Back from the coating plant that runs its own paint booths and keeps its own fitters. They want a six-axis painting robot arm to take over hand spraying of large welded assemblies. With the similar plants behind them, plan for 400 a year.

- Tool: 15 kg at the wrist, with 2 m reach from the turning axis to the wrist centre. Another 20 kg of paint equipment may ride on the forearm.
- Wrist moments, from the forearm outward: 93.2, 58.8 and 19.6 N m.
- Speeds: 120, 120 and 125°/s on the first three axes, 360°/s on each wrist axis.
- Movement: 150° either way about the floor axis. The gun must tilt at least 95° off the forearm's line and make two full turns either way. Repeatability ±0.2 mm.
- Some booths are narrow, so fitters must be able to shorten the turning range mechanically, each end alone, in steps of 45° or finer.
- Solvent vapour is always present, and nothing electrical in the arm may ignite it. Clean air at 3 bar is on hand. The robot must be ready within 20 minutes of switching on.
- Two colours, flushed with thinner between jobs, with little paint lost at each change. Their guns take three 6 mm hoses, and snagged hoses are today's commonest stoppage.
- Supply: three-phase 200 V, 3 kW on average. The controller stands outside the booth.
- Mounting: welded to the booth's floor beams on an area of at most 750 × 650 mm. The robot must unbolt from there by four M20 bolts on a 480 mm square, so that a spare can go in. Tool face to ISO 9409-1-40-4-M6. The beams carry 650 kg, everything included.
- Repairs are done in the booth. A full-speed run into an end stop must cost them small parts, never a casting. They want to change the wrist as a unit.

## Design

**Vapour and the wrist decide the layout**

Six motors have to work in solvent vapour. Flameproof motors would each need a heavy case and their own glands, three of them out on the forearm. I use ordinary servos in closed rooms, flushed with air and then held at 0.1 bar. Two orifices pass about 33 and 8 litres a minute. I estimate 115 litres inside the robot, so five changes take 5 × 115 / 41 = 14 minutes. Air enters at the far ends of the wrist motors' cover and the shoulder motor's cover, and returns through the hollow castings to an outlet in the base. All six motors lie upstream of it.

The gun must tilt past 95° and its hoses must not snag. A hinged wrist would bend the hoses sharply at one moving joint. I choose three rolling joints with two fixed bends of 55°, so the gun tilts up to 110° and every wrist axis can turn ±720°. Three 6 mm hoses make a bundle 13 mm across, and the passage through the wrist is 24 mm at its narrowest.

Motors at the wrist would be simpler to couple, but three motors with gearboxes weigh 9.9 kg. At 0.91 m that adds 88 N m to the elbow, and the wrist would need air and cables. I put them behind the elbow, where they counterweigh the forearm, and drive through three long shafts. No electric lead crosses the wrist.

**Reach and the torque it costs**

The shoulder stands 275 mm ahead of the turning axis. The lower arm is 850 mm, and the wrist point lies 885 forward and 215 above the elbow, which is 911 mm. Together that is 2,036 mm. With the shoulder over the axis, the arms would have to make up the difference, and the shoulder would carry it.

Payload and wrist, 30 kg at 1.76 m, take 518 N m. With the arm's own weight I estimate 1,340 N m at the shoulder, and about 1,700 with 20 kg on the forearm in the worst pose. The 2.9 kW motor gives 18.6 × 156 × 0.8 = 2,320 N m. The cycloidal reducer is rated at 1,600 as a mean for its life, and the drive's peak is 4,000. The reducer is therefore the limit.

At the elbow, payload and wrist take 268 N m and the paint equipment 108. The 1 kW motor gives 4.77 × 141 × 0.83 = 560. The 184 N m left would hold 47 kg at 0.4 m, and the hollow forearm weighs far less. A parallel rod could move motor and reducer back to the shoulder and save 131 N m there, but its joints would stand open in the overspray.

The turning axis lifts nothing. Outstretched and loaded, I estimate its inertia at 310 kg m². The 2 kW motor gives 1,300 N m through 165:1, which reaches 120°/s in half a second. Its reducer is hollow, so the cables rise through the middle.

Each wrist axis has a 600 W motor and a planetary gearbox, of 25:1, 15:1 and 12:1 from the forearm outward. Spur pairs of 19 to 56, 51 and 46 teeth follow, and on the outer two axes bevels. At 80 per cent efficiency that gives 113, 79 and 44 N m up to the motors' rated 3,000 rpm, against the 93.2, 58.8 and 19.6 asked. The outer two motors turn with the axes behind them too: with 25:1 throughout, the last would allow only 198°/s each when all three axes turn together in the sense that adds up. The wheels get smaller toward the rear, so none catches another's pinion as the wrist slides on.

**Castings, gears and plate at 400 a year**

The large hollow pieces are sand cast round cores; 400 a year would not fill a die. The base is iron. The head is ductile iron, because it takes the shoulder's stop blows. The castings from the lower arm outward are A356 aluminium. Below its fork the lower arm is a box of 162 × 182 mm with 10 mm walls. The shoulder's 4,000 N m peak would stress it to only 13 MPa, so its size serves stiffness and the cables' way. Sand casting asks for draft, core openings and machined joint faces. The ears that hold the elbow close the openings in the fork.

Flat covers, stops and brackets are laser cut. Gears and shafts are turned from 42CrMo4, with only the teeth and running surfaces hardened. I lap the teeth with their mates and shim the bevels to 0.02 mm backlash. That leaves more play than ground teeth would give: an estimated 4, 5 and 11 minutes on the three wrist axes, not counting the gearboxes' own, or 0.4 mm at the gun.

Servos, reducers, bearings, seals, valves, regulator and gun are bought.

**What a crash may break**

The loaded arm turning at full speed holds ½ × 310 × 2.09² = 680 J, and the motor adds some. Rubber buffers for that would be bulky, and a rigid stop would pass the blow to the castings. On the first three axes soft aluminium slugs are squashed and renewed. The turning axis has two 25 mm slugs on a dog, reached through the front window. Its two stops bolt under the reducer's own circle of twelve threads, so either end shortens in steps of 30°.

**Cables and hoses**

The harness lies in nearly two flat turns on the base's floor, and these wind and unwind as the head turns. It rises through a 52 mm tube, crosses the shoulder in a coil, climbs inside the lower arm and enters the elbow through one ear. Paint and air come up outside in one conduit to the valve block on the forearm, so little paint is lost at a colour change. From there the gun's hoses loop out beside the wrist and back to a coil on the forearm's side, enter a port there and go through the wrist. A loop of spare length hangs under the gun.

**Building and mending it**

The base with head, the elbow with forearm, and the wrist are built on benches. The base is then bolted to a floor plate, and the shoulder drive, lower arm, elbow and wrist follow. The harness is drawn through before the cable ear and the covers close. Folded, the whole robot can be lifted by brackets on four M12 threads in its foot. The wrist comes off as a unit with seven M6 screws, once the gun's hoses are drawn out.

**Check against the brief**

The closer wrist teeth asked for below aren't in the model that follows yet, and they hold up its release.

- Reach: met, 2,036 mm.
- Payload: 15 kg met, with 1,340 of 1,600 N m at the shoulder. With 20 kg more on the forearm, a continuous hold in the worst pose exceeds the reducer's rating by about 6 per cent. But that rating is a mean for moving, and a hold of 1,700 N m lies well below the peak of 4,000. Even with 1,700 in every move, (1,600 / 1,700)^(10/3) = 82 per cent of the rated life would remain. The mean over a real paint cycle is to be tested.
- Wrist moments: met by motors and gearboxes on each axis alone. If all three acted at once in the worst senses, the first wrist drive would need 93.2 + (58.8 − 19.6) × 36/46 + 19.6 = 143 N m of its 113, and the second 58.8 + 19.6 = 78.4 of its 78.6. The payload's weight can't load them so, because the first two axes cross at 55°. With 93.2 N m about that crossing, and 36/46 = 0.78, it asks at most 93.2 × √(1 + 0.78² − 2 × 0.78 × cos 55°) + 19.6 × 10/46 = 83 N m of that drive, and no more than 58.8 of the second, because the last two axes cross at 55° too. So as a lasting load that is met. Tooth life is to be tested.
- Speeds: met. The first three motors run at 3,310, 3,120 and 2,940 rpm, of 4,000. With all three wrist axes at 360°/s in the sense that adds up, their motors run at 4,420, 5,500 and 5,230 rpm, of 6,000.
- Turning ±150° and steps of 30°: met. Tilt of 110°: met.
- Two turns either way: met by the mechanism. At the combined ends the hoses twist by 3 × 720 = 2,160° over 2.15 m, which will shorten their life; to be tested.
- Two colours and thinner: met. Each change loses the paint in the hose from valves to gun, 3.76 m × 12.6 mm² = 47 ml, and what the regulator holds. The plant has yet to say whether that is little enough.
- Hoses: three of 6 mm fit. Freedom from snags is to be tested, because the supply conduit, the coil on the forearm's side, the loop beside the wrist and the one under the gun stay outside.
- Repeatability ±0.2 mm: missed with the weight right above or below a wrist axis or with such an axis upright, and to be tested elsewhere. It counts returns from the same side, so the play drops out while the load keeps the teeth on the same flanks; 15 kg only 50 mm to the side of a level axis presses them there with 15 × 9.81 × 0.05 = 7 N m. With the weight right above or below an axis, or with the axis upright, nothing does, and there the gear play alone uses up the ±0.2 mm and the gearboxes add theirs. So the wrist's teeth must be ground and paired more closely; how closely has to be worked out, and each wrist will cost more.
- Ready in 20 minutes: 14 by estimate. Purge and ignition safety are to be tested and certified. The encoders' 3.6 V cell in the base stays live while the air is off, so its circuit must be proved intrinsically safe before release.
- Mean power of 3 kW: to be tested. The motors' ratings add up to 7.7 kW, but they don't all work at once.
- Mass: met, 567 kg with floor plate and paint equipment, and 596 kg with the full 15 and 20 kg on board. Area on the beams: met, 675 × 576 mm.
- Base bolts and tool face: met, with four M20 on a 480 mm square, and a 50 mm spigot with four M6 and a 6 mm pin on a 40 mm circle.
- Full-speed overrun: to be tested on every stop.
- Wrist changed as a unit: met.

One more weak spot is the elbow's travel, −82° to +100°. Beyond that the forearm or the motor cover nears the lower arm, so the arm folds less tightly than I would like.

design.py (build123d, millimetres) builds the pieces and their assembly, and ends with product, the parts list, where each made piece names the folder of its shop programs. Part 1 of 5:

FILE: design.py
"""Six-axis pressurised painting robot: 15 kg payload, 2 m reach, hollow three-roll wrist."""

import math
from functools import cache
from typing import NamedTuple

from build123d import *


class Screws(NamedTuple):
    """Screws on one joint face. grip: from that face up to their heads, or to the tops of countersunk ones. washer: its bore, outside and thickness."""

    d: int
    length: int
    grip: float
    spots: list
    washer: tuple = ()
    countersunk: bool = False

    @property
    def seat(self):
        return self.grip - self.washer[2] if self.washer else self.grip

    @property
    def counterbore(self):
        return self.washer[1] + 1 if self.washer else COUNTERBORE[self.d]


class Motor(NamedTuple):
    """Flange servo with brake and encoder. socket: how far behind the flange its sockets open, which way, and how far from the axis."""

    square: int
    corners: int
    length: int
    pilot: float
    shaft: int
    shaft_length: int
    screws: Screws
    socket: tuple


class Cycloid(NamedTuple):
    """Cycloidal reducer, measured from the back of its case flange."""

    flange: int
    body: int
    carrier: int
    back: int
    front: int
    output: int
    sleeve: int
    case_screws: Screws
    output_screws: Screws


class Keyhole(NamedTuple):
    """A dished disc with a bolted tail. rim and face: radius, half width of the tail, length of the tail. dowel: diameter and length."""

    rim: tuple
    face: tuple
    straight: int
    height: int
    screws: Screws
    dowels: list
    dowel: tuple


class Tunnel(NamedTuple):
    """The cable's way through a keyhole casting. seats: bores and their depths on the axis. entry: how far down the tail its other mouth begins. roof: its height, where it is narrower by inset."""

    seats: tuple
    entry: int
    roof: float
    inset: int = 0


def polar(radius, angle):
    return radius * math.cos(math.radians(angle)), radius * math.sin(math.radians(angle))


def circle_of(count, diameter, start=0.0):
    return [polar(diameter / 2, start + 360 * k / count) for k in range(count)]


def both_sides(*spots):
    return [(side * x, y) for x, y in spots for side in (1, -1)]


def all_quarters(*spots):
    return both_sides(*[(x, side * y) for x, y in spots for side in (1, -1)])


def across(y, x=0.0, z=0.0, way=1):
    """The face at y that looks along +Y, or along -Y."""
    return Plane((x, y, z), x_dir=(-way, 0, 0), z_dir=(0, way, 0))


def under(z):
    """The face at z that looks down."""
    return Plane((0, 0, z), x_dir=(1, 0, 0), z_dir=(0, 0, -1))


def box_face(x, way=1):
    """A face square to axis 4, in the elbow's frame."""
    return Plane((x, 0, FOREARM_Z), x_dir=(0, way, 0), z_dir=(way, 0, 0))


def spun(face, angle):
    return Plane(face.location * Rot(0, 0, angle))


def radial(axis, angle, radius):
    """The face that looks outward at that angle and radius round a face's normal."""
    return Plane(spun(axis, angle).location * Plane.YZ.offset(radius).location)


# Screws go in with thread locker, and bolted metal faces that hold air or grease with liquid gasket
# Metric screws: pitch, clearance hole, head, key, counterbore
PITCH = {3: 0.5, 4: 0.7, 5: 0.8, 6: 1, 8: 1.25, 10: 1.5, 12: 1.75, 16: 2, 20: 2.5}
CLEARANCE = {3: 3.4, 4: 4.5, 5: 5.5, 6: 6.6, 8: 9, 10: 11, 12: 13.5, 16: 17.5, 20: 22}
HEAD_D = {3: 5.5, 4: 7, 5: 8.5, 6: 10, 8: 13, 10: 16, 12: 18, 16: 24, 20: 30}
HEX_KEY = {3: 2.5, 4: 3, 5: 4, 6: 5, 8: 6, 10: 8, 12: 10, 16: 14, 20: 17}
LOW_HEAD_KEY = {4: 2.5, 6: 4, 8: 5}
COUNTERBORE = {3: 6, 4: 8, 5: 9.5, 6: 13, 8: 16, 10: 18, 12: 20, 16: 26, 20: 40}
COUNTERSINK = 2.24  # ISO 10642, in diameters
GASKET, GASKET_GAP = 1, 0.8
LEAD_IN, PLAY, PRESS = 0.5, 0.04, 0.04
DOWEL, DOWEL_SLOT = (8, 20), 2
TRACK_WALL = 0.28  # where a seal meets an aluminium journal, it runs on a hardened sleeve
GREASE_D, GREASE_PITCH, GREASE_LENGTH = 10, 1, 8  # DIN 906 M10x1

# Axes. In each link's frame +X is forward, +Y the robot's left and +Z up.
SHOULDER_X, SHOULDER_Z = 275, 577
ARM_LENGTH = 850
FOREARM_Z, WRIST_X = 215, 885
OBLIQUE, KNEE = 55, 155
TURN, LEAN, DIP, ROLL, BEND, TWIST = 34, -11.7, 32, 195, 87, 26
TURN_RANGE, SHOULDER_RANGE, WRIST_RANGE = (-150, 150), (-65, 130), (-720, 720)
ELBOW_RANGE = (-82, 100)
OVERRUN = 0.5  # axes 1 to 3 meet their stops so many degrees past each end of the range

# Floor plate and base
PLATE_X, PLATE_WIDTH, PLATE_T = (-390, 285), 576, 25
PLATE_EDGE, PLATE_THREAD = across(PLATE_WIDTH / 2, 265, PLATE_T / 2), Screws(8, 12, 0, [(0, 0)])  # for the booth's earth strap
FOOT_BACK, FOOT_HALF, FOOT_T, FOOT_SEAT = -326, 262, 25, 23
BASE_R, BASE_BACK, BASE_BACK_HALF, BASE_H = 257, -346, 142, 290
BASE_DRAFT, BASE_CHAMFER, BASE_WALL, BASE_BLEND = 5, 22, 13, 4
BASE_BOLTS = Screws(20, 50, FOOT_SEAT + 3, both_sides((240, 240), (240, -240)))
DATUM_X, DATUM_LENGTH, DATUM_H, DATUM_DEPTH = -43, 130, 8, 5
CUP_D, CUP_FLOOR, CUP_SEAT, CUP_BORE = 400, 166, 222, 352
HATCH_D, HATCH_COVER_D, HATCH_Z = 380, 426, 11
GLIDE_D, GLIDE_T, GLIDE_RIM = 370, 15, 7
COVER_T, CONNECTOR_T = 8, 12  # stiff enough to keep the gasket squeezed between the screws at the relief valve's pressure
FRONT_FACE = Plane((262, 0, 132), x_dir=(0, 1, 0), z_dir=(1, 0, 0))
BACK_FACE = Plane((-319, 0, 145), x_dir=(0, -1, 0), z_dir=(-1, 0, 0))
BACK_RECESS, BACK_FRAME = (244, 218), 20
FRONT_COVER, BACK_COVER, COVER_RIM = (180, 196), (236, 210), 22
FRONT_SCREWS = Screws(6, 20, COVER_T + GASKET_GAP, all_quarters((79, 87), (79, 29), (26, 87)), countersunk=True)
BACK_SCREWS = Screws(6, 20, CONNECTOR_T + GASKET_GAP, all_quarters((107, 94), (107, 31), (36, 94)))
HATCH_SCREWS = Screws(6, 16, COVER_T + GASKET_GAP, circle_of(20, 404, 9), countersunk=True)
BASE_TAPER = math.atan2(BASE_BACK_HALF, BASE_BACK) - math.acos(BASE_R / math.hypot(BASE_BACK, BASE_BACK_HALF)) - math.pi / 2
BASE_SIDE = Plane(Rot(0, 0, math.degrees(BASE_TAPER)) * Plane((0, BASE_R, 0), x_dir=(-1, 0, 0), z_dir=(0, BASE_H - BASE_CHAMFER, BASE_DRAFT)).location)
LABEL_T = 0.5
RATING_PLATES = {"Type plate": (216, 219, 62, 50), "Rating plate": (211, 118, 78, 126)}
RIVET, RIVET_INSET = (2, 5, 3.6, 1.3), 6  # ISO 8746: shank, length, head, its height
RIVET_HOLES = {name: all_quarters((width / 2 - RIVET_INSET, height / 2 - RIVET_INSET)) for name, (_, _, width, height) in RATING_PLATES.items()}
RIVET_SPOTS = [(x + u, y + v) for name, (x, y, _, _) in RATING_PLATES.items() for u, v in RIVET_HOLES[name]]
BASE_PLUG_FACE = Plane(BASE_SIDE.location * Pos(126, 161))
# Four threads in the foot's edges take the lifting brackets; the folded robot's centre of mass lies between them
LIFTING_FACES, LIFTING_THREAD = [across(side * FOOT_HALF, x, FOOT_T / 2, side) for x in (140, -292) for side in (1, -1)], Screws(12, 24, 0, [(0, 0)])

# Connector plate
POWER_SOCKET, SIGNAL_SOCKET, EARTH_AT = (0, -58), (-66, -8), (38, 2)
POWER_CUTOUT, SIGNAL_CUTOUT, AIR_THREAD = (82, 36), 20, 20
SOCKET_DEPTH, AIR_SHANK = 22, 24
AIR_PORTS = [(-78, -58), (-31, -12), (78, -58), (4, -12)]  # inlets for the wrist motors' cover and the shoulder motor's, outlet, relief valve
HOOD_ORIFICE, DOME_ORIFICE, OUTLET_BORE = 1, 0.5, 9
SENSING_THREAD = Screws(6, 6, 0, [(0, 48)])
POWER_SCREWS = Screws(4, 8, 4, [(POWER_SOCKET[0] + x, POWER_SOCKET[1] + y) for x, y in both_sides((51.5, 16), (51.5, -16))])
SIGNAL_SCREWS = Screws(4, 8, 4, [(SIGNAL_SOCKET[0] + x, SIGNAL_SOCKET[1] + y) for x, y in circle_of(4, 36, 45)])
EARTH_WASHER_T = 0.7
EARTH_SCREW = Screws(6, 8, EARTH_WASHER_T + 1, [(0, 0)])
SITE_EARTH_SCREW, SITE_EARTH = Screws(6, 10, EARTH_WASHER_T, [(0, 0)]), Plane((-295, -215, FOOT_SEAT))
BOARD_SIZE, BOARD_T, BOARD_Y, BOARD_LIFT, BOARD_STUD = (150, 60), 1.6, 48, 10, 6
CELL_AT, CELL_PEGS, CELL_PEG_D = (-30, -19), [(-23.25, 6), (23.25, -6)], 2.64  # AA holder Keystone 2460
BOARD_SCREWS = Screws(4, 8, BOARD_T, both_sides((69, 24), (69, -24)))

# Axis 1: hollow cycloidal reducer of the 200C size
TURN_FLANGE, TURN_BODY, TURN_CARRIER, TURN_BORE = 345, 285, 250, 110
TURN_CASE_Z, TURN_CARRIER_Z = (-20, 44), (-46, 56)
TURN_CASE_SCREWS = Screws(16, 55, 30, circle_of(12, 316, 15))
TURN_OUTPUT_SCREWS = Screws(12, 110, 89, [spot for start in (-22, 0, 22) for spot in circle_of(3, 214, start)])
TURN_SEAL = (340, 380, 18)
TURN_MODULE, TURN_PINION, TURN_WHEEL, TURN_FACE, TURN_RATIO = 2, 17, 83, 16, 34.86
TURN_BACKLASH = 0.1
TURN_OFFSET = TURN_MODULE * (TURN_PINION + TURN_WHEEL) / 2
TURN_GEAR_Z, TURN_MOTOR_Z = 282, 360
TURN_MOTOR = Motor(130, 165, 177, 110, 22, 55, Screws(8, 30, 12, circle_of(4, 145, 45)), (40, -1, 72.5))
PINION_HUB, PINION_NECK, PINION_LENGTH, PINION_FLOOR, PINION_KEY_Z, HOB_ROOM = 40, 28.6, 70, 24, 36.5, 16.5
PINION_SCREW = Screws(8, 30, 15, [(0, 0)])
TUBE_D, TUBE_BORE, TUBE_ENDS = 60, 52, (174, 410)
TUBE_RING, TUBE_RING_Z = (57, 2.5, 3.4), 225  # the O-ring's groove, cord and width
# Grease that has passed the reducer gathers in a ring over the carrier's seal. A hole in a cast bar leads it down between two of the case's threads to the plug in the base's side.
CARRIER_SEAL, CARRIER_SEAL_Z = (TURN_CARRIER, 280, 15), 177
DRAIN_D, DRAIN_BAR_D = 12, 32
DRAIN_ENDS = BASE_PLUG_FACE.offset(-8).origin, Vector(*polar(TURN_BODY / 2 - 4, 154), CUP_SEAT + TURN_CASE_Z[0] - 2)
TURN_DRAIN, DRAIN_LENGTH = Plane(DRAIN_ENDS[0], z_dir=DRAIN_ENDS[0] - DRAIN_ENDS[1]), math.dist(*DRAIN_ENDS)
STOP_T, STOP_R, STOP_SPAN = 25, (103, 138, 176), 53  # radii of nose, back and rim; degrees
STOP_SCREWS = Screws(16, 50, STOP_T, TURN_CASE_SCREWS.spots[:2])
DOG_T, DOG_RING, DOG_FLATS, DOG_NOSE, DOG_WIDTH = 40, (100, 184), 148, 133, 28
DOG_SCREWS = Screws(16, 65, DOG_T, circle_of(4, 150, 45))
SLUG_D, SLUG_LENGTH, SLUG_SEAT, SLUG_X = 25, 28, 6, 118
SLUG_FACES = [across(side * DOG_WIDTH / 2, SLUG_X, CUP_SEAT + TURN_CARRIER_Z[0] - CUP_FLOOR + STOP_T / 2, side) for side in (1, -1)]

# Head
NECK_R, NECK_WALL, NECK_Z, NECK_EAVES, NECK_TOP = 195, 14, 293, 572, 595
HEAD_FOOT, HEAD_SEAT, HEAD_FLOOR = 271, CUP_SEAT + TURN_CARRIER_Z[1], 320
GEAR_ROOM_D, GEAR_ROOM_Z = 176, 302
SLOPE = ((-5, NECK_TOP), (150, 522))  # the lower arm leans back over it
BARREL_ROWS = [(-52, 151), (0, 158), (105, 156)]
CHIN_FOOT = (150, NECK_Z)
CHIN_ROOM = [(130, 322), (185, 322), (350, 455), (130, 455)]
CHEEK, CHEEK_Y = [(190, 560), (45, 538), (-17, 477), (-6, 414), (102, 336), (190, 388), (250, 480)], 210
HUB_ROOM_R = 153
SHOULDER_SEAT, SHOULDER_MOTOR_Y, SHOULDER_ROOM_D = 19, 75, 246
CHANNEL_TURN, CHANNEL_R, CHANNEL_D = -40, 116, 38
DUCT_Y, DUCT_TURN, DUCT_WINDOW, WINDOW_D = -203, -68, -275, 34
CAP_FRONT, CAP_HALF, CAP_R, CAP_H, CAP_WALL = -5, 116, 193, 44, 6
CAP_NOTCH, CAP_DROP = (-27, 58), 3  # under the lower arm the cover stands back, and lies below the head's slope
CAP_OPENING = (CAP_NOTCH[0] - CAP_WALL - 1, 92, 179)
CAP_SCREWS = Screws(6, 20, 8 + GASKET_GAP, [(x, side * 106) for x, side in ((-24, 1), (-60, -1), (-92, 1), (-128, -1))])
HEAD_CLAMP_FACE = spun(radial(Plane.XY.offset(450), 152, NECK_R - 1), 90)
CHEEK_THREAD, CHEEK_FACE = Screws(8, 6, 0, [(0, 0)]), across(CHEEK_Y, 28, 404)
BARREL_MARKS = [radial(across(-40, SHOULDER_X, SHOULDER_Z, -1), angle, BARREL_ROWS[1][1]) for angle in (0, 16)]  # pin holes for the zeroing gauge
# Grease inlets of axes 1 and 2, with the depths of their holes. Each reducer's outlet lies on its other side.
HEAD_PORTS = [(radial(Plane.XY.offset(303), 87, NECK_R), 116), (radial(across(60, SHOULDER_X, SHOULDER_Z), 60, 157), 104)]

# Axis 2: cycloidal reducer of the 160N size
SHOULDER_GEAR = Cycloid(238, 199, 180, 25, 65, 79, 50, Screws(12, 50, 30, circle_of(12, 219, 15)), Screws(12, 45, 28, circle_of(12, 150, 21), (13, 30, 6)))
SHOULDER_MOTOR = Motor(180, 230, 208, 114.3, 35, 79, Screws(12, 35, 18, circle_of(4, 200, 45)), (125, 1, 97.5))
SHOULDER_RATIO = 156
INPUT_TIP, SHAFT_THREAD = 23, 22
DOME_ROWS = [(0, 156), (178, 152), (228, 122), (240, 103)]
DOME_WALL, FLUTE_WIDTH, FLUTE_FLOOR = 7, 28, 136
DOME_SCREWS = Screws(8, 25, 10 + GASKET_GAP, circle_of(7, 292, 88))

# Lower arm. Rows: height, half depth, right side, left side
HUB_ROWS = [(-200, 143), (-122, 148), (-119, 146), (-116, 148), (-55, 149)]
ARM_ROOT = [(40, 100, -182, -57), (190, 96, -168, -57)]
ARM_ROWS = [(164, 96, -170, -8), (212, 95, -164, 38), (655, 81, -94, 88), (737, 79, -91, 91)]
ARM_CORNER, ARM_CROWN, ARM_WALL = 24, 3, 10
HUB_SEAL, HUB_BORE, HUB_ROOM_D = (200, 230, 15), 184, 262
HUB_SEAT = SHOULDER_SEAT - SHOULDER_GEAR.output
HUB_FLOOR = HUB_SEAT - SHOULDER_GEAR.output_screws.seat
HUB_PAD, HUB_PAD_FACE = (62, 60), Plane((152, -88, 0), x_dir=(0, 1, 0), z_dir=(1, 0, 0))
HUB_DOG, HUB_DOG_H = (58, 30), 22  # stands on the pad's lower half
HUB_PORT_TURN, HUB_SUMP = 6, (116, 8)  # the reducer's grease leaves by a recess in its seat
HUB_PORT = (radial(across(HUB_SEAT - HUB_SUMP[1], way=-1), HUB_PORT_TURN, 153), 100)
# Shoulder stops: the arm's back meets a soft slug in a well of the head's slope, and the hub's dog one in a pocket of the neck.
# A web in the arm and a beam in the head carry the blow, and the arm's back is relieved for the 3.4 degrees of crush
SHOULDER_SLUG_D, SHOULDER_SLUG_H, SLUG_TAIL, SLUG_WELL, SLUG_BOSS = 22, 38, (10, 8), 32, 54
ARM_RELIEF, ARM_WEB, STOP_BEAM = [(-82, 90), (-82, 252), (-75, 400), (-90, 470)], (14, 130), (22, 512)
ANVILS = (Plane((ARM_RELIEF[0][0], -60, 237), x_dir=(0, 1, 0), z_dir=(1, 0, 0)), Plane((163, HUB_PAD_FACE.origin.Y, 1 - HUB_PAD[1] / 2), x_dir=(0, 1, 0), z_dir=(0, 0, 1)))
BACK_STOP, FRONT_STOP = (Plane(Pos(SHOULDER_X, 0, SHOULDER_Z) * Rot(0, limit + side * OVERRUN, 0) * anvil.offset(-SHOULDER_SLUG_H).location)
                         for anvil, limit, side in zip(ANVILS, SHOULDER_RANGE, (-1, 1)))
STOP_POCKET, STOP_POCKET_FLOOR = (48, 156, 10), Plane(FRONT_STOP.location * Pos(BARREL_ROWS[0][0] - FRONT_STOP.origin.Y, 0) * Plane.YZ.location)
FORK_HALF, FORK_PAD = 95, (142, 74)
EAR_WINDOW, CORE_WINDOW, CORE_WINDOW_D = (20, -141), (0, -152), 50  # the core's far end rests in both windows, and the ears close them
ARM_MOUNT_Z, ARM_MOUNT_Y = 537, (76, -120)
ARM_MOUNTS, ARM_MOUNT_FACE = Screws(8, 10, 0, both_sides((35, 0))), across(ARM_MOUNT_Y[0] - 4, 0, ARM_MOUNT_Z)
BUTTON_HEAD = (14, 4.4)  # ISO 7380 M8
ARM_PAD, ARM_PAD_H, ARM_PAD_Z = (150, 60), 1.5, (328, 574)
EAR = Keyhole((116, 72, 188), (85, 40, 164), 56, 100, Screws(10, 60, 40, both_sides((56, -127), (56, -171))), both_sides((56, -149)), DOWEL)
DRIVE_EAR = EAR._replace(screws=Screws(12, 65, 42.5, EAR.screws.spots, (13, 24, 2.5)), dowel=(16, 40))  # carries the elbow's torque
DUCT = Keyhole((143, 70, 325), (98, 34, 300), 36, 91, Screws(8, 45, 28, both_sides((55, -240), (55, -306))), both_sides((55, -273)), DOWEL)
KEYHOLE_WALL, KEYHOLE_BLEND, TAIL_ROOM = 11, 6, 40
LID_T, LID_RIM, LID_CHAMFER = 6, 14, 3.5
LID_FACE = Plane.XY.offset(DUCT.height - LID_T - GASKET_GAP)
LID_SCREWS = Screws(4, 12, LID_T + GASKET_GAP, circle_of(10, 182, -54)[:9] + both_sides(*[(27, -110 - 60 * k) for k in range(4)]), countersunk=True)
DUCT_TUNNEL = Tunnel((HUB_SEAL[1:],), 228, LID_FACE.origin.Z - KEYHOLE_WALL)

# Axis 3: cycloidal reducer of the 80N size
ELBOW_GEAR = Cycloid(189, 159, 140, 14, 48, 60, 36, Screws(8, 40, 22, circle_of(12, 174, 15)), Screws(10, 50, 34, circle_of(9, 114, 10), (10.5, 25, 4)))
ELBOW_MOTOR = Motor(130, 165, 149, 110, 22, 55, Screws(8, 25, 12, circle_of(4, 145, 45)), (138, -1, 56.5))  # its sockets stand on its tail and face the cable ear
ELBOW_RATIO = 141
ELBOW_BEARING, ELBOW_SEAL = (180, 206, 13), (185, 210, 13)
ELBOW_R, ELBOW_HALF, ELBOW_WALL, ELBOW_MOTOR_Y, ELBOW_MOUTH = 108, 92, 10, -60, 170
ELBOW_STEP = FORK_HALF + ELBOW_SEAL[2] + 1
ELBOW_FLOAT = 1  # the reducer locates the housing, so the bearing's inner ring slides on its journal, clear of the shoulder
ELBOW_END = ELBOW_STEP + ELBOW_FLOAT + ELBOW_BEARING[2]
DRIVE_SEAT = ELBOW_HALF + ELBOW_GEAR.output - FORK_HALF
ELBOW_PORT, EAR_PORT = (radial(across(-70.5), 0, ELBOW_R + 0.5), 57), (Plane.XY.offset(EAR.height), EAR.height - DRIVE_SEAT + 1)
EAR_TUNNEL = Tunnel((ELBOW_SEAL[1:], (ELBOW_BEARING[1] - 2 * PRESS, ELBOW_END - FORK_HALF)), 122, EAR.height - KEYHOLE_WALL, 7)
ELBOW_CABLE, ELBOW_LUG = (13, 75), (3, 67)

# Elbow stops: a horn at the arm's front and back, and for each a lug with two soft slugs on the elbow housing. Angles count from forward to up.
ELBOW_SLUG_D, ELBOW_SLUG_H, ELBOW_SLUG_TAIL, ELBOW_SLUG_SPOTS = 12, 12, (5, 4), both_sides((18, 0))
HORN_TURNS, HORN_R, HORN_Y, HORN_WIDTH = (-42, -125), (113, 142), -12, 76
LUG_TURNS = [horn - limit + side * OVERRUN for horn, limit, side in zip(HORN_TURNS, ELBOW_RANGE, (1, -1))]
ELBOW_STOPS = [Plane(Rot(0, -turn, 0) * Plane((sum(HORN_R) / 2, HORN_Y, side * ELBOW_SLUG_H), x_dir=(0, 1, 0), z_dir=(0, 0, -side)).location) for turn, side in zip(LUG_TURNS, (1, -1))]
LUG_TOPS = (104.5, 114)
SLUG_CUP = (20, 7)  # a slug spreads into it, and the horn lands on its rim before the motor cover can reach the arm

# Motor box, about axis 4. Sections: half width, bottom, top, chamfer below, chamfer above
BOX_X, BOX_SECTION = (-40, 72), (92, -97, 110, 24, 24)
BOX_WALL_X = 54
HOOD_LENGTH, HOOD_DRAFT, HOOD_WALL, HOOD_CORNER = 182, 3, 4.5, 16
HOOD_SLOPE, HOOD_BLENDS = (108, 46), (70, 8, 38)  # the top falls away from that length to that height; radii at its crown, its end and the lower edge
HOOD_CHIN = (97, 15)  # over that last length the underside rises by that height, to clear the lower arm while the slugs are squashed
HOOD_FLUTE = (7, 14, 44)  # floor behind the screw; width at the floor and at the side
HOOD_SCREWS = Screws(6, 20, 8 + GASKET_GAP, both_sides((85, 65), (85, -31)))
MOTOR_PLATE_T, MOTOR_PLATE = 25, [(112, 121), (112, -77), (74, -77), (58, -106)]
FOREARM_SCREWS = Screws(10, 60, 41, both_sides((52, 86), (58, -30), (54, -68)))
FOREARM_DOWELS, FOREARM_DOWEL = both_sides((22, 88)), (DOWEL[0], DOWEL[1] + MOTOR_PLATE_T)
EDGE_FACES = [Plane((side * MOTOR_PLATE[0][0], 0, MOTOR_PLATE_T / 2), x_dir=(0, 0, -side), z_dir=(side, 0, 0)) for side in (1, -1)]
EDGE_SCREWS = Screws(8, 20, 8, [(0, 58), (0, 98)])

# Forearm. Rows: x, then a section as for the motor box
FOREARM_X = (BOX_X[1] + MOTOR_PLATE_T, 690)
BEAM_ROWS = [(FOREARM_X[0], 75, -108, 56, 18, 14), (190, 75, -90, 56, 18, 14), (606, 75, -87, 54, 18, 14)]
HUMP_ROWS = [(FOREARM_X[0], 92, -100, 108, 22, 22), (222, 91, -16, 104, 22, 22), (272, 73, 4, 99, 14, 26), (322, 52, 24, 66, 8, 16)]
NOSE_ROWS = [(596, 146, -85, 52, 24), (622, 172, -92, 74, 62), (676, 180, -90, 90, 89), (FOREARM_X[1], 180, -90, 90, 89)]  # x, width, bottom, top, corner
PANEL, PANEL_DEPTH = [(596, 16), (262, 16), (222, -34), (222, -100), (596, -100)], 11
FOREARM_WALL, FOREARM_FLANGE = 7, 30
BEAM_PAD_X, BEAM_PAD = 577, (44, 22)
HUMP_FACES, HUMP_THREADS = [across(side * HUMP_ROWS[0][1], 192, 0, side) for side in (1, -1)], Screws(8, 8, 0, [(0, 52), (0, -6)])
BEARING_WALL_X = (602, 652)
PASSAGE = 30
HOSE_PORT, HOSE_PORT_D = across(PANEL_DEPTH - BEAM_ROWS[0][1], 500, -25, -1), 50  # lets the hoses into that way
HOSE_MOUTH = HOSE_PORT.offset(-FOREARM_WALL / 2).origin
GUIDE_D, GUIDE_WALL, GUIDE_ANGLE, GUIDE_R, GUIDE_TAIL, GUIDE_BUSH_LENGTH = 28, 1.5, 45, 56, 42, 36
GUIDE_X = HOSE_MOUTH.X + math.hypot(HOSE_MOUTH.Y, HOSE_MOUTH.Z) / math.tan(math.radians(GUIDE_ANGLE))
TRAY_X, TRAY_HALF, TRAY_Z, SHEET_T = (324, 546), 60, (57, 90), 3
VALVE_LIFT, VALVE_BAR, VALVE_X = 30, 14, (386, 420, 454)
VALVE_INLETS = [*[Plane((x - 10, -44, 47), z_dir=(-2, -3, 0)) for x in VALVE_X], Plane((294, -10, 14), z_dir=(-1, 0, 0))]
VALVE_PILOTS = [*[Plane((x - 10, -12, 66), z_dir=(-4, -4, 1)) for x in VALVE_X], Plane((294, 12, 14), z_dir=(-1, 0, 0))]
VALVE_OUTLETS = [Plane((512, y, 7), z_dir=(1, 0, 0)) for y in (0, -20, -40)]  # paint, atomising air, fan air
VALVE_SCREWS = Screws(6, 60, SHEET_T + VALVE_LIFT + VALVE_BAR, [(x, side * 40) for x in (356, 482) for side in (1, -1)])
REGULATOR_PAD, REGULATOR_X, REGULATOR_Z = 91, 700, 134
REGULATOR_LENGTH, REGULATOR_BRACKET = 58, (64, 31, 48)
REGULATOR_FOOT = Screws(6, 12, SHEET_T, [(646, 0), (666, 0)])
REGULATOR_SCREWS = Screws(5, 10, SHEET_T, both_sides((12, -20)))

# Wrist drives. Along axis 4, z counts from the wrist point.
WRIST_MOTOR = Motor(60, 80, 132, 50, 14, 30, Screws(5, 16, 7, circle_of(4, 70, 45)), (100, 1, 37.5))
PLANET_D, PLANET_LENGTH, PLANET_ADAPTER, PLANET_PILOT, PLANET_SHAFT = 60, 85, 26, 40, 35
PLANET_RATIOS = (25, 15, 12)  # the outer two motors turn with the axes behind them too, and so need less reduction
PLANET_SCREWS = Screws(5, 30, MOTOR_PLATE_T - 1, circle_of(4, 52, 45))
# Each wheel is smaller than the one before it, so it passes the others' pinions as the wrist goes on.
SPUR_MODULE, SPUR_PINION, SPUR_WHEELS, SPUR_FACE = 1.5, 19, (56, 51, 46), 16
SHAFT_SPOTS = [circle_of(3, SPUR_MODULE * (SPUR_PINION + wheel), 270)[k] for k, wheel in enumerate(SPUR_WHEELS)]
SPUR_Z = (-182, -203, -229)
# The spurs run on fixed centres, bored in one set-up, and have 0.03 modules of backlash cut into their teeth. Each bevel pair is shimmed to its own at its tightest spot.
# That leaves 4, 5 and 11 minutes of play on axes 4, 5 and 6, or 0.4 at the gun.
# The flanks take only a thin hard skin, with no oil quench, and are lapped with their mates in place of being ground
WRIST_BACKLASH, BEVEL_BACKLASH, SHIM_T = 0.045, 0.02, 0.5
END_PLAY = 0.05  # a shim chosen from a set leaves it to each pair of thin bearings, so that the screws clamp only the crossed roller ring
QUILL_D, QUILL_PLAY, QUILL_NOSE, QUILL_BORE, QUILL_X = 32, 0.02, 31.5, 23, BEARING_WALL_X[0] + 3
SHAFT_D, SHAFT_END, SHAFT_TAIL, SHAFT_TIP, SHAFT_NOSE = 21, 16, 24, 14, 22
SPLINE_MODULE, SPLINE_TEETH, SPLINE_RELIEF = 0.5, 32, 7
COUPLING_D, COUPLING_LENGTH, COUPLING_X = 34, 50, 82
SHAFT_X = COUPLING_X + COUPLING_LENGTH
SHAFT_JOURNAL = BEARING_WALL_X[0] - 4 - SHAFT_X  # from there on it is hardened and ground for its seal and needles
SHAFT_KEYS = {14: (5, 2), 16: (5, 2), 22: (6, 2.5), 35: (10, 3)}  # DIN 6885: width, height over the shaft
NEEDLE, SHAFT_SEAL, TUBE_SEAL = (20, 26, 20), (20, 26, 4), (40, 52, 7)
NEEDLE_SEAT = NEEDLE[1] - 0.03
KEY, KEY_ROOM = 5, 0.3
SHAFT_KEY, SLEEVE_KEY = (5, 18, 3), (3, 36, 1.8)  # height, length, depth of the seat
BEND_KEY_Z, TWIST_KEY_Z = SPUR_Z[1] + 20, SPUR_Z[2] + 10
CIRCLIPS = {14: (13.4, 19, 1), 40: (37.5, 47, 1.75), 60: (57, 68, 2)}  # DIN 471: groove, outside, thickness

# Gear case and first wrist housing
CASE_D, CASE_Z, CASE_ROOM, CASE_WALL_Z, CASE_NECK, CASE_SPIGOT = 180, (FOREARM_X[1] - WRIST_X, -100), 146, -153, 130, 152
CASE_SPOTS = circle_of(8, 164)
CASE_SCREWS = Screws(6, 25, 12, CASE_SPOTS[:7])
CASE_DOWELS, CASE_DOWEL = CASE_SPOTS[7:], (6, 24)
POCKET_WIDTH, POCKET_END, POCKET_FLOOR = 20, -140, 76.5
POCKET_STEP = (-149, 2.5)  # from there on the floor stands higher, over the bearing's threads
ACCESS_FACE = Plane(Rot(0, 0, -45) * Plane((97, 0, -166), x_dir=(0, 1, 0), z_dir=(1, 0, 0)).location)
ACCESS_COVER, ACCESS_D, ACCESS_T = (54, 54), 22, 3
ACCESS_SCREWS = Screws(4, 12, ACCESS_T + GASKET_GAP, both_sides((21, 21), (21, 0), (21, -21)))
PLUG_D, PLUG_PITCH, PLUG_LENGTH = 20.955, 1.814, 9  # R 1/2 pipe thread
ROLL_BEARING, ROLL_BEARING_Z, ROLL_SEAL = (80, 165, 22), -135, (145, 165, 13)
ROLL_FACE = ROLL_BEARING_Z + ROLL_BEARING[2]
ROLL_OUTER_SCREWS = Screws(5, 25, 16.5, circle_of(10, 148))
ROLL_INNER_SCREWS = Screws(5, 40, 30, circle_of(10, 97))
ROLL_ROWS = [(-100, 152), (-72, 145)]  # z, diameter
ROLL_PLUG_FACE, PLUG_SEAT = across(-62, 5, -3, -1), 24
ZERO_MARK, ZERO_MARK_D = radial(Plane.XY.offset(-93), 213, ROLL_ROWS[0][1] / 2), 6
ROLL_BEND_R, ROLL_BEND_D = 75, (138, 134, 130)
BEVEL_MODULE, BEND_DRIVER, BEND_DRIVEN, MITRE_TEETH, BEND_FACE, MITRE_FACE = 2, 36, 46, 23, 8, 6
STUB = 0.8  # addendum of the bevels in modules
SLEEVE_BEARING, TUBE_BEARING = (60, 78, 10), (40, 52, 7)
SLEEVE_Z, TUBE_Z = (-208, -36), (-253, -28)  # end and shoulder
# A bearing on the twist tube's tail carries both hollow shafts at their spur wheels. Its outer ring floats in the forearm's wall, ahead of the seal
TWIST_HUB = SLEEVE_Z[0] - SHIM_T - SPUR_Z[2] - SPUR_FACE
TAIL_BEARING_Z = SPUR_Z[2] - TWIST_HUB - SHIM_T - TUBE_BEARING[2]
TUBE_CLIP_Z, TUBE_SEAL_Z, GUIDE_BUSH_Z = TAIL_BEARING_Z - SHIM_T, TUBE_Z[0] + 1, TUBE_Z[0] - 2 - GUIDE_BUSH_LENGTH
SPIGOT_LENGTH, SLEEVE_BEARING_Z = 3, ROLL_FACE + 6  # a gear's spigot stands 1 short of its recess's floor
SPACER_D, SPACER_LENGTH = 66, SLEEVE_Z[1] - SLEEVE_BEARING_Z - 2 * SLEEVE_BEARING[2]
TUBE_SHIM_D = 45
LINER_D, LINER_BORE, LINER_ENDS = PASSAGE - 0.3, 24, (-8.5, 19)
LONG_LINER, LINER_TAIL_D = KNEE - LINER_ENDS[1] - 1, 28
LINER_RING, LINER_RING_Z = (27.3, 1.5, 2), 16  # the O-ring's groove, cord and width
LINER_LEAD_IN = (1.4, 2.2)  # 18 degrees, at the mouth of each bore that takes such a ring

# Second wrist housing. Along axis 5, z counts from the wrist point; along axis 6, from the knee.
BEND_BEARING, BEND_BEARING_Z, BEND_SEAL = (70, 100, 13), 29, (80, 95, 8)
BEND_SEAT = BEND_BEARING_Z + BEND_BEARING[2]
ROLL_MOUTH_Z = BEND_SEAT - 1
SEAL_RING_D, SEAL_RING_BORE, SEAL_RING_T = 129, 88, 10
BEND_OUTER_SCREWS = Screws(4, 12, 4, circle_of(12, 116, 15))
BEND_INNER_SCREWS = Screws(4, 40, 29, circle_of(12, 61))
BEND_RECESS_Z = BEND_SEAT + SPIGOT_LENGTH + 1
# Each of the idler's bearings stands right behind its bevel, 12 from the mesh and 110 from the other: 1.2 kN at rated torque, 2.5 kN at peak
IDLER_SHOULDER, IDLER_DOG, IDLER_SLEEVE_D, DOG_PLAY = 19, 3, 48, 0.1
IDLER_SEAT = TUBE_BEARING[0] + 0.02  # m5
KNEE_ROWS = [(54, 106), (74, 108), (100, 105)]  # z, diameter
KNEE_BEND_R, KNEE_BEND_D, NOSE_D = 60, (97, 86, 82), 81
KNEE_PAD = (42, 66)  # one of its long edges lies on the mould's parting
KNEE_PAD_FACE = Plane(Pos(0, 0, KNEE) * Rot(0, -36, 0) * Pos(42.5, 0, 10) * Rot(0, 0, 24) * Pos(0, KNEE_PAD[0] / 2) * Plane.YZ.location)
TWIST_BEARING, TWIST_BEARING_Z, TWIST_SEAL = (50, 66, 8), 29, (55, 63, 5)
TWIST_SEAT = TWIST_BEARING_Z + TWIST_BEARING[2]
KNEE_MOUTH_Z, TWIST_PILOT_Z = TWIST_SEAT - 1, TWIST_BEARING_Z - SHIM_T + SPIGOT_LENGTH
NOSE_RING_BORE, NOSE_RING_T = 60, 7
TWIST_OUTER_SCREWS = Screws(3, 12, 4.5, circle_of(12, 73, 15))
TWIST_INNER_SCREWS = Screws(3, 20, 14, circle_of(8, 41, 22.5))
OUTPUT_D = 56

# Tool flange ISO 9409-1-40-4-M6: spigot 50 h8, bore 25 H7, four M6 and a pin of 6 on 40. It lies inside the gun mount
FLANGE_SPIGOT, FLANGE_BORE, FLANGE_CIRCLE, FLANGE_H, FLANGE_STEP = 50, 25, 40, 14, 6
TOOL_SCREWS = Screws(6, 25, 17, circle_of(4, FLANGE_CIRCLE, 45))
TOOL_PINS, TOOL_PIN = circle_of(1, FLANGE_CIRCLE), (6, 12)
MOUNT_D, MOUNT_H, MOUNT_GROOVES, MOUNT_GROOVE = 56, 24, (1, 13), (2, 1.5)  # a groove's width and depth
# The hoses leave the mount's far side by a slanted window, in which a rubber insert grips them
MOUNT_WINDOW, MOUNT_WINDOW_D, MOUNT_RECESS = Plane(Pos(0, 0, -2) * Rot(50, 0, 0)), 17, (20, 4)
INSERT_AT, INSERT_LENGTH = 18, 10
ROD_D, ROD_SEAT, ROD_KNEE, ROD_ANGLE, ROD_R, ROD_REACH = 12, 4, 102, 16, 60, 103
ROD_SPOT, BRAZE_GAP = (-18, 0), 0.1
ROD_END = Plane(Pos(0, 0, ROD_KNEE) * Rot(0, -ROD_ANGLE, 0) * Pos(0, 0, ROD_REACH))
GUN_D, GUN_CAP_D, GUN_BOSS, GUN_OFFSET = 42, 31, (30, 36), 20
GUN_PORTS = [Plane((14, 12, -36), z_dir=(0, 0, -1)), Plane((-13, 31, 8), z_dir=(-4, 0, -3)), Plane((-8, 12, -36), z_dir=(0, 0, -1))]  # paint, atomising air, fan air
GUN_SCREW_FACE = across(-GUN_OFFSET - GUN_BOSS[0] / 2, way=-1)
ROD_SCREW = Screws(8, 10, 0, [(0, 0)])

# Cable supports and conduit clamps
SUPPORT_WIDTH, SUPPORT_FOOT, SUPPORT_LEG, SUPPORT_OFFSET = 16, 37, 90, 9
TIE_HOLE, CROSS_TIES = 6, (35, 75)  # a pair of holes takes a tie round a bundle that crosses the leg
TIE_HOLES = [z + side * 7 for z in CROSS_TIES for side in (-1, 1)]
SUPPORT_SCREWS = Screws(5, 10, SHEET_T, [(SUPPORT_OFFSET + 16, 0), (SUPPORT_OFFSET + 29, 0)])
BASE_SUPPORT_SCREWS = SUPPORT_SCREWS._replace(length=8)
CONDUIT_D, CLAMP_H = 42.5, 34
BUSH_BORE, BUSH_LENGTH = 21, 20
PURGE_THREAD = Screws(6, 6, 0, [(0, 0)])
BRANCH_H, BRANCH_PITCH, BRANCH_SOCKET, PIPE_D, PIPE_BORE, PIPE_LENGTH = 34, 12, 16, 6, 4, 125
PURGE_POST = 50  # brings the branch out to where a hand can plug its hose in
CLAMP_SCREW = Screws(8, 12, 4, [(0, 0)])
CLAMP_RING, CLAMP_POST, CONDUIT_AT = (12, 32), 20, (-46, 136)
HEAD_CLAMP_TILT, ARM_CLAMP_TILT = -18, 25  # they lay the conduit low over the head, and bow it ahead of the arm
CLIP_FACE = across(3 - BEAM_ROWS[0][1], BEAM_PAD_X, BEAM_ROWS[-1][3] - 12, -1)
CLIP_POST, CLIP_WALL, CLIP_THREAD = 50, 16, Screws(6, 10, 0, [(0, 0)])
CLIP_SCREW, CLIP_WIDTH, CLIP_OFFSET, BUNDLE_D = Screws(6, 10, 2, [(0, 0)]), 15, 18, 13

# Faces and frames
SHOULDER_MOTOR_FACE = spun(across(SHOULDER_MOTOR_Y, SHOULDER_X, SHOULDER_Z), CHANNEL_TURN - 90)
SHOULDER_GEAR_FACE = across(SHOULDER_SEAT, SHOULDER_X, SHOULDER_Z, -1)
DOME_FACE = across(BARREL_ROWS[-1][0], SHOULDER_X, SHOULDER_Z)
DUCT_FACE = spun(across(DUCT_Y, SHOULDER_X, SHOULDER_Z, -1), DUCT_TURN)
DOG_FACE = spun(under(TURN_CARRIER_Z[0]), 180)
TURN_MOTOR_FACE = Plane((-TURN_OFFSET, 0, TURN_MOTOR_Z))
LEFT_FORK, RIGHT_FORK = across(FORK_HALF, 0, ARM_LENGTH), across(-FORK_HALF, 0, ARM_LENGTH, -1)
ARM_CLAMP_FACE = spun(across(ARM_MOUNT_Y[1], 0, ARM_MOUNT_Z, -1), 90)
BASE_SUPPORT = Plane((66, -30, 0), x_dir=(0, 1, 0), z_dir=(0, 0, -1))
DOG_SUPPORT = spun(Plane((102, 0, DOG_T)), 180)
PLATE_EARTH = Plane(Pos(*EARTH_AT) * under(0).location)
INSIDE_THREADS = [(PLATE_EARTH, EARTH_SCREW), (Plane(Pos(0, BOARD_Y) * under(0).location), BOARD_SCREWS), (BASE_SUPPORT, BASE_SUPPORT_SCREWS)]
HEAD_SUPPORT = Plane(DUCT_FACE.location * Pos(0, DUCT_WINDOW) * Rot(0, 0, 90))
HUB_SUPPORT, HUB_EARTH = across(HUB_FLOOR - 2, -50, 0, -1), across(HUB_FLOOR - 2, 18, 36, -1)
FORK_SUPPORT = Plane(LEFT_FORK.location * Pos(*EAR_WINDOW) * Rot(0, 0, 180))
ELBOW_SUPPORT = Plane(across(ELBOW_END).location * Pos(*ELBOW_CABLE) * Rot(0, 0, 180))
DOME_PURGE_FACE = Plane(SHOULDER_MOTOR_FACE.location * Pos(42, 101))
HOOD_PURGE_FACE = spun(Plane(box_face(BOX_WALL_X, -1).location * Pos(0, 91)), -90)
FLOOR_CLAMP_FACE = spun(Plane((-362, -258, PLATE_T)), -75)
BEND_PLANE = Plane(Rot(0, OBLIQUE, 0))
TWIST_PLANE = Plane(Pos(0, 0, KNEE) * Rot(0, -OBLIQUE, 0))
FLIP, ON_GASKET, SQUEEZED = Rot(180, 0, 0), Pos(0, 0, GASKET_GAP), Pos(0, 0, (GASKET_GAP - GASKET) / 2)

FLOOR = Rot(0, 0, 180)
BASE = FLOOR * Pos(0, 0, PLATE_T)
HEAD = BASE * Rot(0, 0, TURN)
ARM = HEAD * Pos(SHOULDER_X, 0, SHOULDER_Z) * Rot(0, LEAN, 0)
ELBOW = ARM * Pos(0, 0, ARM_LENGTH) * Rot(0, DIP - LEAN, 0)
FOREARM = ELBOW * Pos(0, 0, FOREARM_Z)
AXIS_4 = FOREARM * Plane.YZ.offset(WRIST_X).location
WRIST_1 = AXIS_4 * Rot(0, 0, ROLL)
AXIS_5 = WRIST_1 * BEND_PLANE.location
WRIST_2 = AXIS_5 * Rot(0, 0, BEND)
AXIS_6 = WRIST_2 * TWIST_PLANE.location
WRIST_3 = AXIS_6 * Rot(0, 0, TWIST)


# Sketches and features that many pieces share


def outline(points, plane=Plane.XY, corner=0.0):
    with BuildSketch(plane) as sketch:
        Polygon(*points, align=None)
        if corner:
            fillet(sketch.vertices(), corner)
    return sketch.sketch


def disc(diameter, plane=Plane.XY, spots=((0, 0),)):
    with BuildSketch(plane) as sketch:
        with Locations(*spots):
            Circle(diameter / 2)
    return sketch.sketch


def oblong(width, height, corner=0.0, plane=Plane.XY, spots=((0, 0),)):
    with BuildSketch(plane) as sketch:
        with Locations(*spots):
            RectangleRounded(width, height, corner) if corner else Rectangle(width, height)
    return sketch.sketch


def hexagon(flats, plane=Plane.XY):
    with BuildSketch(plane) as sketch:
        RegularPolygon(flats / 2, 6, major_radius=False)
    return sketch.sketch


def level(z):
    return Plane.XY.offset(z)


def turned(profile, plane=Plane.XY, mode=Mode.ADD):
    """Revolves a profile of (diameter, z) about the plane's normal."""
    half = outline([(d / 2, z) for d, z in profile], Plane(plane.location * Plane.XZ.location))
    revolve(half, Axis(plane.origin, plane.z_dir), mode=mode)


def ring(bore, outside, z0, z1, edge=0.0):
    """Profile of a ring, with chamfered edges if edge is given."""
    if not edge:
        return [(bore, z0), (outside, z0), (outside, z1), (bore, z1)]
    return [(bore, z0 + edge), (bore + 2 * edge, z0), (outside - 2 * edge, z0), (outside, z0 + edge),
            (outside, z1 - edge), (outside - 2 * edge, z1), (bore + 2 * edge, z1), (bore, z1 - edge)]


def bored(face, *steps):
    """Cuts a stepped bore with a lead-in. steps: (diameter, depth below the face), the widest first."""
    profile, top = [(0, 0), (steps[0][0] + 2 * LEAD_IN, 0)], LEAD_IN
    for d, depth in steps:
        profile += [(d, -top), (d, -depth)]
        top = depth
    turned(profile + [(0, -top)], face, Mode.SUBTRACT)


def holes(face, spots, diameter, depth):
    extrude(disc(diameter, face, spots), -depth, mode=Mode.SUBTRACT)


def thread_depth(screws):
    return math.ceil(screws.length - screws.grip + 1.5 * PITCH[screws.d])


def tapped(face, screws, through=0.0):
    """Threads below a joint face: blind with the tap drill's run-out, or through a wall of that thickness."""
    holes(face, screws.spots, screws.d, through or thread_depth(screws))
    if not through:
        holes(face, screws.spots, screws.d - PITCH[screws.d], thread_depth(screws) + 2 * PITCH[screws.d])


def drilled(screws, face=Plane.XY, sink=0.0):
    """Clearance holes above a joint face, counterbored if sink is given."""
    seat = face.offset(screws.seat)
    holes(seat, screws.spots, CLEARANCE[screws.d], screws.seat)
    if sink:
        holes(seat.offset(sink), screws.spots, screws.counterbore, sink)

def dowelled(face, spots, dowel=DOWEL):
    d, length = dowel
    holes(face, spots, d, length / 2 + 1)
    holes(face, spots, d - 0.2, length / 2 + 3)


def dowel_slot(spot, dowel=DOWEL, face=Plane.XY):
    """Takes the second dowel on its flanks only, so that the dowels' distance may scatter"""
    with BuildSketch(face) as slot, Locations(spot):
        SlotCenterToCenter(DOWEL_SLOT, dowel[0])
    return slot.sketch


def dowel_seats(shape):
    dowelled(under(0), [(x, -y) for x, y in shape.dowels[:1]], shape.dowel)
    extrude(dowel_slot(shape.dowels[1], shape.dowel), shape.dowel[1] / 2 + 1, mode=Mode.SUBTRACT)


def grease_ports(ports):
    bore = GREASE_D - GREASE_PITCH
    for face, depth in ports:
        holes(face.offset(1), [(0, 0)], GREASE_D, GREASE_LENGTH + 4)
        turned([(0, 0), (bore, 0), (bore, -depth), (0, -depth - 0.3 * bore)], face, Mode.SUBTRACT)


def plug_hole(face):
    holes(face, [(0, 0)], PLUG_D, PLUG_LENGTH + 3)
    holes(face, [(0, 0)], 19, PLUG_LENGTH + 7)


def key_outline(radius, z, length, width=KEY):
    with BuildSketch(Plane((radius, 0, z), x_dir=(0, 0, 1), z_dir=(1, 0, 0))) as sketch:
        SlotOverall(length, width)
    return sketch.sketch


def key_seat(shaft, z, key):
    _, length, depth = key
    extrude(key_outline(shaft / 2, z, length), -depth, mode=Mode.SUBTRACT)


def key_reach(shaft, key):
    height, _, depth = key
    return shaft / 2 + height - depth + KEY_ROOM


def keyway(reach, z0, z1, width=KEY):
    extrude(oblong(reach, width, 0, level(z0), [(reach / 2, 0)]), z1 - z0, mode=Mode.SUBTRACT)


def flank_angle(module, teeth, radius, backlash):
    """Half the angle that a 20 degree involute tooth takes up at that radius, less its share of the mesh's backlash."""
    pressure, pitch_r = math.radians(20), module * teeth / 2
    roll = math.acos(min(1, pitch_r * math.cos(pressure) / radius))
    return (math.pi - backlash / module) / 2 / teeth + math.tan(pressure) - pressure - math.tan(roll) + roll


def spur_teeth(module, teeth, backlash, plane=Plane.XY):
    pitch_r = module * teeth / 2
    root, tip = pitch_r - 1.25 * module, pitch_r + module
    start = max(root, pitch_r * math.cos(math.radians(20)))

    def point(tooth, side, r):
        angle = 2 * math.pi * tooth / teeth + side * flank_angle(module, teeth, r, backlash)
        return r * math.cos(angle), r * math.sin(angle)

    with BuildSketch(plane) as sketch:
        with BuildLine():
            for k in range(teeth):
                for side in (-1, 1):
                    ThreePointArc(*[point(k, side, r) for r in (start, (start + tip) / 2, tip)])
                    if start > root:
                        Line(point(k, side, root), point(k, side, start))
                ThreePointArc(*[point(k, side, tip) for side in (-1, 0, 1)])
                Line(point(k, 1, root), point(k + 1, -1, root))
        make_face()
    return sketch.sketch


def pitch_cone(teeth, mate):
    """Half angle and length of a wrist bevel's pitch cone. Its apex is the origin, and the gear lies below it."""
    shafts = math.radians(180 - OBLIQUE)
    angle = math.atan2(math.sin(shafts), mate / teeth + math.cos(shafts))
    return angle, BEVEL_MODULE * teeth / 2 / math.sin(angle)


def bevel_rim(teeth, mate, width):
    """Profile of the toothed rim, from behind the heel over the tips to behind the toe."""
    angle, length = pitch_cone(teeth, mate)
    heel = [(2 * (length * math.sin(angle) + h * math.cos(angle)), h * math.sin(angle) - length * math.cos(angle)) for h in (-1.5 * BEVEL_MODULE, STUB * BEVEL_MODULE)]
    return heel + [(d * (1 - width / length), z * (1 - width / length)) for d, z in heel[::-1]]


def bevel_gap(teeth, mate):
    """One flank of a tooth gap at the heel, as (half width, height over the pitch cone): three points of its arc, from the root up."""
    virtual = teeth / math.cos(pitch_cone(teeth, mate)[0])
    pitch_r, flank = BEVEL_MODULE * virtual / 2, []
    for h in (-1, 0, 1):
        r = pitch_r + h * BEVEL_MODULE
        half = math.pi / virtual - flank_angle(BEVEL_MODULE, virtual, r, BEVEL_BACKLASH)
        flank.append((r * math.sin(half), r * math.cos(half) - pitch_r))
    return flank


def heel_plane(teeth, mate, share=1.0):
    """The plane square to the pitch line of the gap that lies toward +X, at that share of the cone's length."""
    angle, length = pitch_cone(teeth, mate)
    along = Vector(math.sin(angle), 0, -math.cos(angle))
    return Plane(along * length * share, x_dir=(0, 1, 0), z_dir=along)


def bevel_teeth(teeth, mate, width):
    """Cuts straight gaps that run toward the apex, and leaves a tooth toward +X."""
    with BuildPart(mode=Mode.PRIVATE) as gap:
        for share in (0.98 - width / pitch_cone(teeth, mate)[1], 1.02):
            flank = [(x * share, y * share) for x, y in bevel_gap(teeth, mate)]
            other = [(-x, y) for x, y in flank]
            with BuildSketch(heel_plane(teeth, mate, share)):
                with BuildLine():
                    ThreePointArc(*flank)
                    Line(flank[-1], other[-1])
                    ThreePointArc(*other)
                    Line(other[0], flank[0])
                make_face()
        loft(ruled=True)
    with PolarLocations(0, teeth, 180 / teeth):
        add(gap.part, mode=Mode.SUBTRACT)


def bent_strip(points, plane):
    """Section of a sheet that follows the points with its middle and is bent at one thickness inside."""
    with BuildSketch(plane) as sketch:
        with BuildLine():
            FilletPolyline(*points, radius=1.5 * SHEET_T)
        trace(line_width=SHEET_T)
    return sketch.sketch


# Base


def base_plan(inset, z):
    """Round in front, with flat sides that taper to the back."""
    r, corner = BASE_R - inset, Vector(BASE_BACK + inset, BASE_BACK_HALF - inset * math.tan(math.pi / 4 - BASE_TAPER / 2))
    x, y = -r * math.sin(BASE_TAPER), r * math.cos(BASE_TAPER)
    with BuildSketch(level(z)) as plan:
        with BuildLine():
            ThreePointArc((x, -y), (r, 0), (x, y))
            FilletPolyline((x, y), corner, (corner.X, -corner.Y), (x, -y), radius=12)
        make_face()
    return plan.sketch


def foot_plan(inset, z):
    half, back = FOOT_HALF - inset, FOOT_BACK + inset
    left = [(half, half), (back, half), (BASE_BACK - BASE_BLEND - 1 + inset, BASE_BACK_HALF)]
    return outline(left + [(x, -y) for x, y in left[::-1]], level(z), 8)


@cache
def base_body():
    eaves = BASE_H - BASE_CHAMFER
    with BuildPart() as body:
        loft([base_plan(0, 0), base_plan(BASE_DRAFT, eaves), base_plan(BASE_DRAFT + BASE_CHAMFER + 4, BASE_H)], ruled=True)
        fillet(body.edges().filter_by_position(Axis.Z, eaves - 1, eaves + 1), 8)
        loft([foot_plan(0, 0), foot_plan(0.5, FOOT_T)])
        fillet(body.faces().filter_by(Plane.XY).sort_by(Axis.Z)[1].inner_wires().edges(), BASE_BLEND)
        half, foot, top = FRONT_COVER[0] / 2, -FRONT_FACE.origin.Z, FRONT_COVER[1] / 2 + 2
        extrude(outline([(half + 6, foot), (half + 1, top), (-half - 1, top), (-half - 6, foot)], FRONT_FACE), 30, dir=-FRONT_FACE.z_dir)
    return body.part


def base_windows():
    return [oblong(w - 2 * COVER_RIM, h - 2 * COVER_RIM, 12, face) for face, (w, h) in ((FRONT_FACE, FRONT_COVER), (BACK_FACE, BACK_COVER))]


@cache
def base_room():
    """The pressurised room, round the cup that carries the reducer"""
    inset = BASE_DRAFT + BASE_WALL
    with BuildPart() as room:
        loft([base_plan(BASE_WALL + 2, FOOT_T), base_plan(inset, BASE_H - BASE_CHAMFER - 6), base_plan(inset + 16, BASE_H - BASE_WALL - 1)], ruled=True)
        turned([(0, CUP_FLOOR + 4), (CUP_BORE, CUP_FLOOR + 4), (CUP_D - 20, CUP_SEAT - 20), (CUP_D - 20, BASE_H - 45), (CUP_D + 20, BASE_H), (0, BASE_H)], mode=Mode.SUBTRACT)
        holes(level(CUP_SEAT), [(0, 0)], CUP_BORE, CUP_SEAT - CUP_FLOOR)
        extrude(oblong(2 * BASE_R, 2 * BASE_H, 0, BACK_FACE.offset(-BACK_FRAME)), 60, mode=Mode.SUBTRACT)
        holes(TURN_DRAIN, [(0, 0)], DRAIN_BAR_D, DRAIN_LENGTH)
        for window in base_windows():
            extrude(window, -45)
    return room.part


CUP_BORES = (TURN_SEAL[1:], (CUP_BORE, BASE_H - CUP_SEAT), (TURN_BODY, BASE_H - CARRIER_SEAL_Z - CARRIER_SEAL[2]), (CARRIER_SEAL[1], BASE_H - CARRIER_SEAL_Z),
             (CARRIER_SEAL[1] - 6, BASE_H - CUP_FLOOR))
HATCH_BORES = (HATCH_COVER_D + 4, HATCH_Z), (HATCH_D, HATCH_Z + GLIDE_RIM), (GLIDE_D, FOOT_T)


def datum_notch(side):
    return oblong(DATUM_LENGTH, 30, 11, spots=[(DATUM_X, side * (FOOT_HALF - DATUM_DEPTH + 15))])


def make_base():
    with BuildPart() as base:
        add(base_body())
        add(base_room(), mode=Mode.SUBTRACT)
        bored(level(BASE_H), *CUP_BORES)
        bored(under(0), *HATCH_BORES)
        holes(level(FOOT_T), BASE_BOLTS.spots, CLEARANCE[20], FOOT_T)
        holes(level(FOOT_T), BASE_BOLTS.spots, COUNTERBORE[20], FOOT_T - FOOT_SEAT)
        for side in (1, -1):
            extrude(datum_notch(side), DATUM_H, mode=Mode.SUBTRACT)
        tapped(level(CUP_SEAT), TURN_CASE_SCREWS, CUP_SEAT - CUP_FLOOR)
        extrude(oblong(*BACK_RECESS, 12, BACK_FACE), 40, mode=Mode.SUBTRACT)
        tapped(under(HATCH_Z), HATCH_SCREWS)
        tapped(FRONT_FACE, FRONT_SCREWS)
        tapped(BACK_FACE, BACK_SCREWS)
        extrude(disc(COUNTERBORE[20], SITE_EARTH), FOOT_T - FOOT_SEAT, mode=Mode.SUBTRACT)
        tapped(SITE_EARTH, SITE_EARTH_SCREW)
        plug_hole(BASE_PLUG_FACE)
        holes(TURN_DRAIN, [(0, 0)], DRAIN_D, DRAIN_LENGTH)
        holes(BASE_SIDE, RIVET_SPOTS, RIVET[0], RIVET[1] + 1)
        for face in LIFTING_FACES:
            tapped(face, LIFTING_THREAD)
    return base.part


# Head and its covers


def slope_cut(drop=0.0, left=NECK_R + 5):
    """What the lower arm sweeps when it leans back, with draft from the middle plane."""
    (x0, z0), (x1, z1) = SLOPE
    rate = (z1 - z0) / (x1 - x0)
    with BuildPart() as cut:
        sections = []
        for y, lean in ((-NECK_R - 5, 0), (0, 0), (left, 1 / 40)):
            z, plane = z0 - drop - abs(y) / 40, Plane((0, y - lean * z0, 0), x_dir=(1, 0, 0), z_dir=(0, -1, lean))
            sections.append(outline([(x0 - 150, z - 150 * rate), (x0 + 250, z + 250 * rate), (x0 + 250, z0 + 150), (x0 - 150, z0 + 150)], plane))
        loft(sections, ruled=True)
    return cut.part


def cap_plan(front, half, radius, z, corner=14):
    with BuildSketch(level(z)) as plan:
        Circle(radius)
        with Locations((front - radius, 0)):
            Rectangle(2 * radius, 2 * half, mode=Mode.INTERSECT)
        fillet(plan.vertices(), corner)
    return plan.sketch


def neck(wall):
    r, top, eaves = NECK_R - wall, NECK_TOP - 1.5 * wall, NECK_EAVES - wall
    bottom, far = HEAD_FLOOR if wall else NECK_Z, BARREL_ROWS[0][0]
    with BuildPart() as drum:
        extrude(disc(2 * r, level(bottom)), top - bottom)
        gable = [(NECK_R + 1, 0), (NECK_R + 1, eaves), (CAP_HALF + 2, top)]
        extrude(outline(gable + [(-y, z) for y, z in gable[::-1]], Plane.YZ), NECK_R + 1, both=True, mode=Mode.INTERSECT)
        add(slope_cut(1.1 * wall), mode=Mode.SUBTRACT)
        notch = 2 * (HUB_ROOM_R + wall)
        turned([(0, far + wall), (notch, far + wall), (notch + 8, DUCT_Y), (0, DUCT_Y)], across(0, SHOULDER_X, SHOULDER_Z), Mode.SUBTRACT)
        width, length, corner = STOP_POCKET
        loft([oblong(width + 2 * grow, length + 2 * grow, corner + grow, STOP_POCKET_FLOOR.offset(y), [(0, length / 2 + 4)])
              for y, grow in ((wall, wall), (DUCT_Y - far, wall + 4))], mode=Mode.SUBTRACT)
    return drum.part


def chin_section(y, inset):
    """The web from the barrel down to the foot of the neck."""
    r, foot = BARREL_ROWS[1][1] - 3 - inset, Vector(CHIN_FOOT[0] + 40 - 1.5 * inset, CHIN_FOOT[1])
    reach = foot - Vector(SHOULDER_X, SHOULDER_Z)
    angle = math.atan2(reach.Y, reach.X) + math.acos(r / reach.length)
    touch = (SHOULDER_X + r * math.cos(angle), SHOULDER_Z + r * math.sin(angle))
    return outline([(foot.X, foot.Y), touch, (SHOULDER_X, SHOULDER_Z - 60), (40, 480), (40, foot.Y)], Plane.XZ.offset(-y))


def duct_pad(grow, z):
    (x, near), (_, far) = DUCT.screws.spots[0], DUCT.screws.spots[-1]
    return oblong(2 * DUCT.rim[1] + grow, near - far + 38 + grow, 12, DUCT_FACE.offset(z), [(0, (near + far) / 2)])
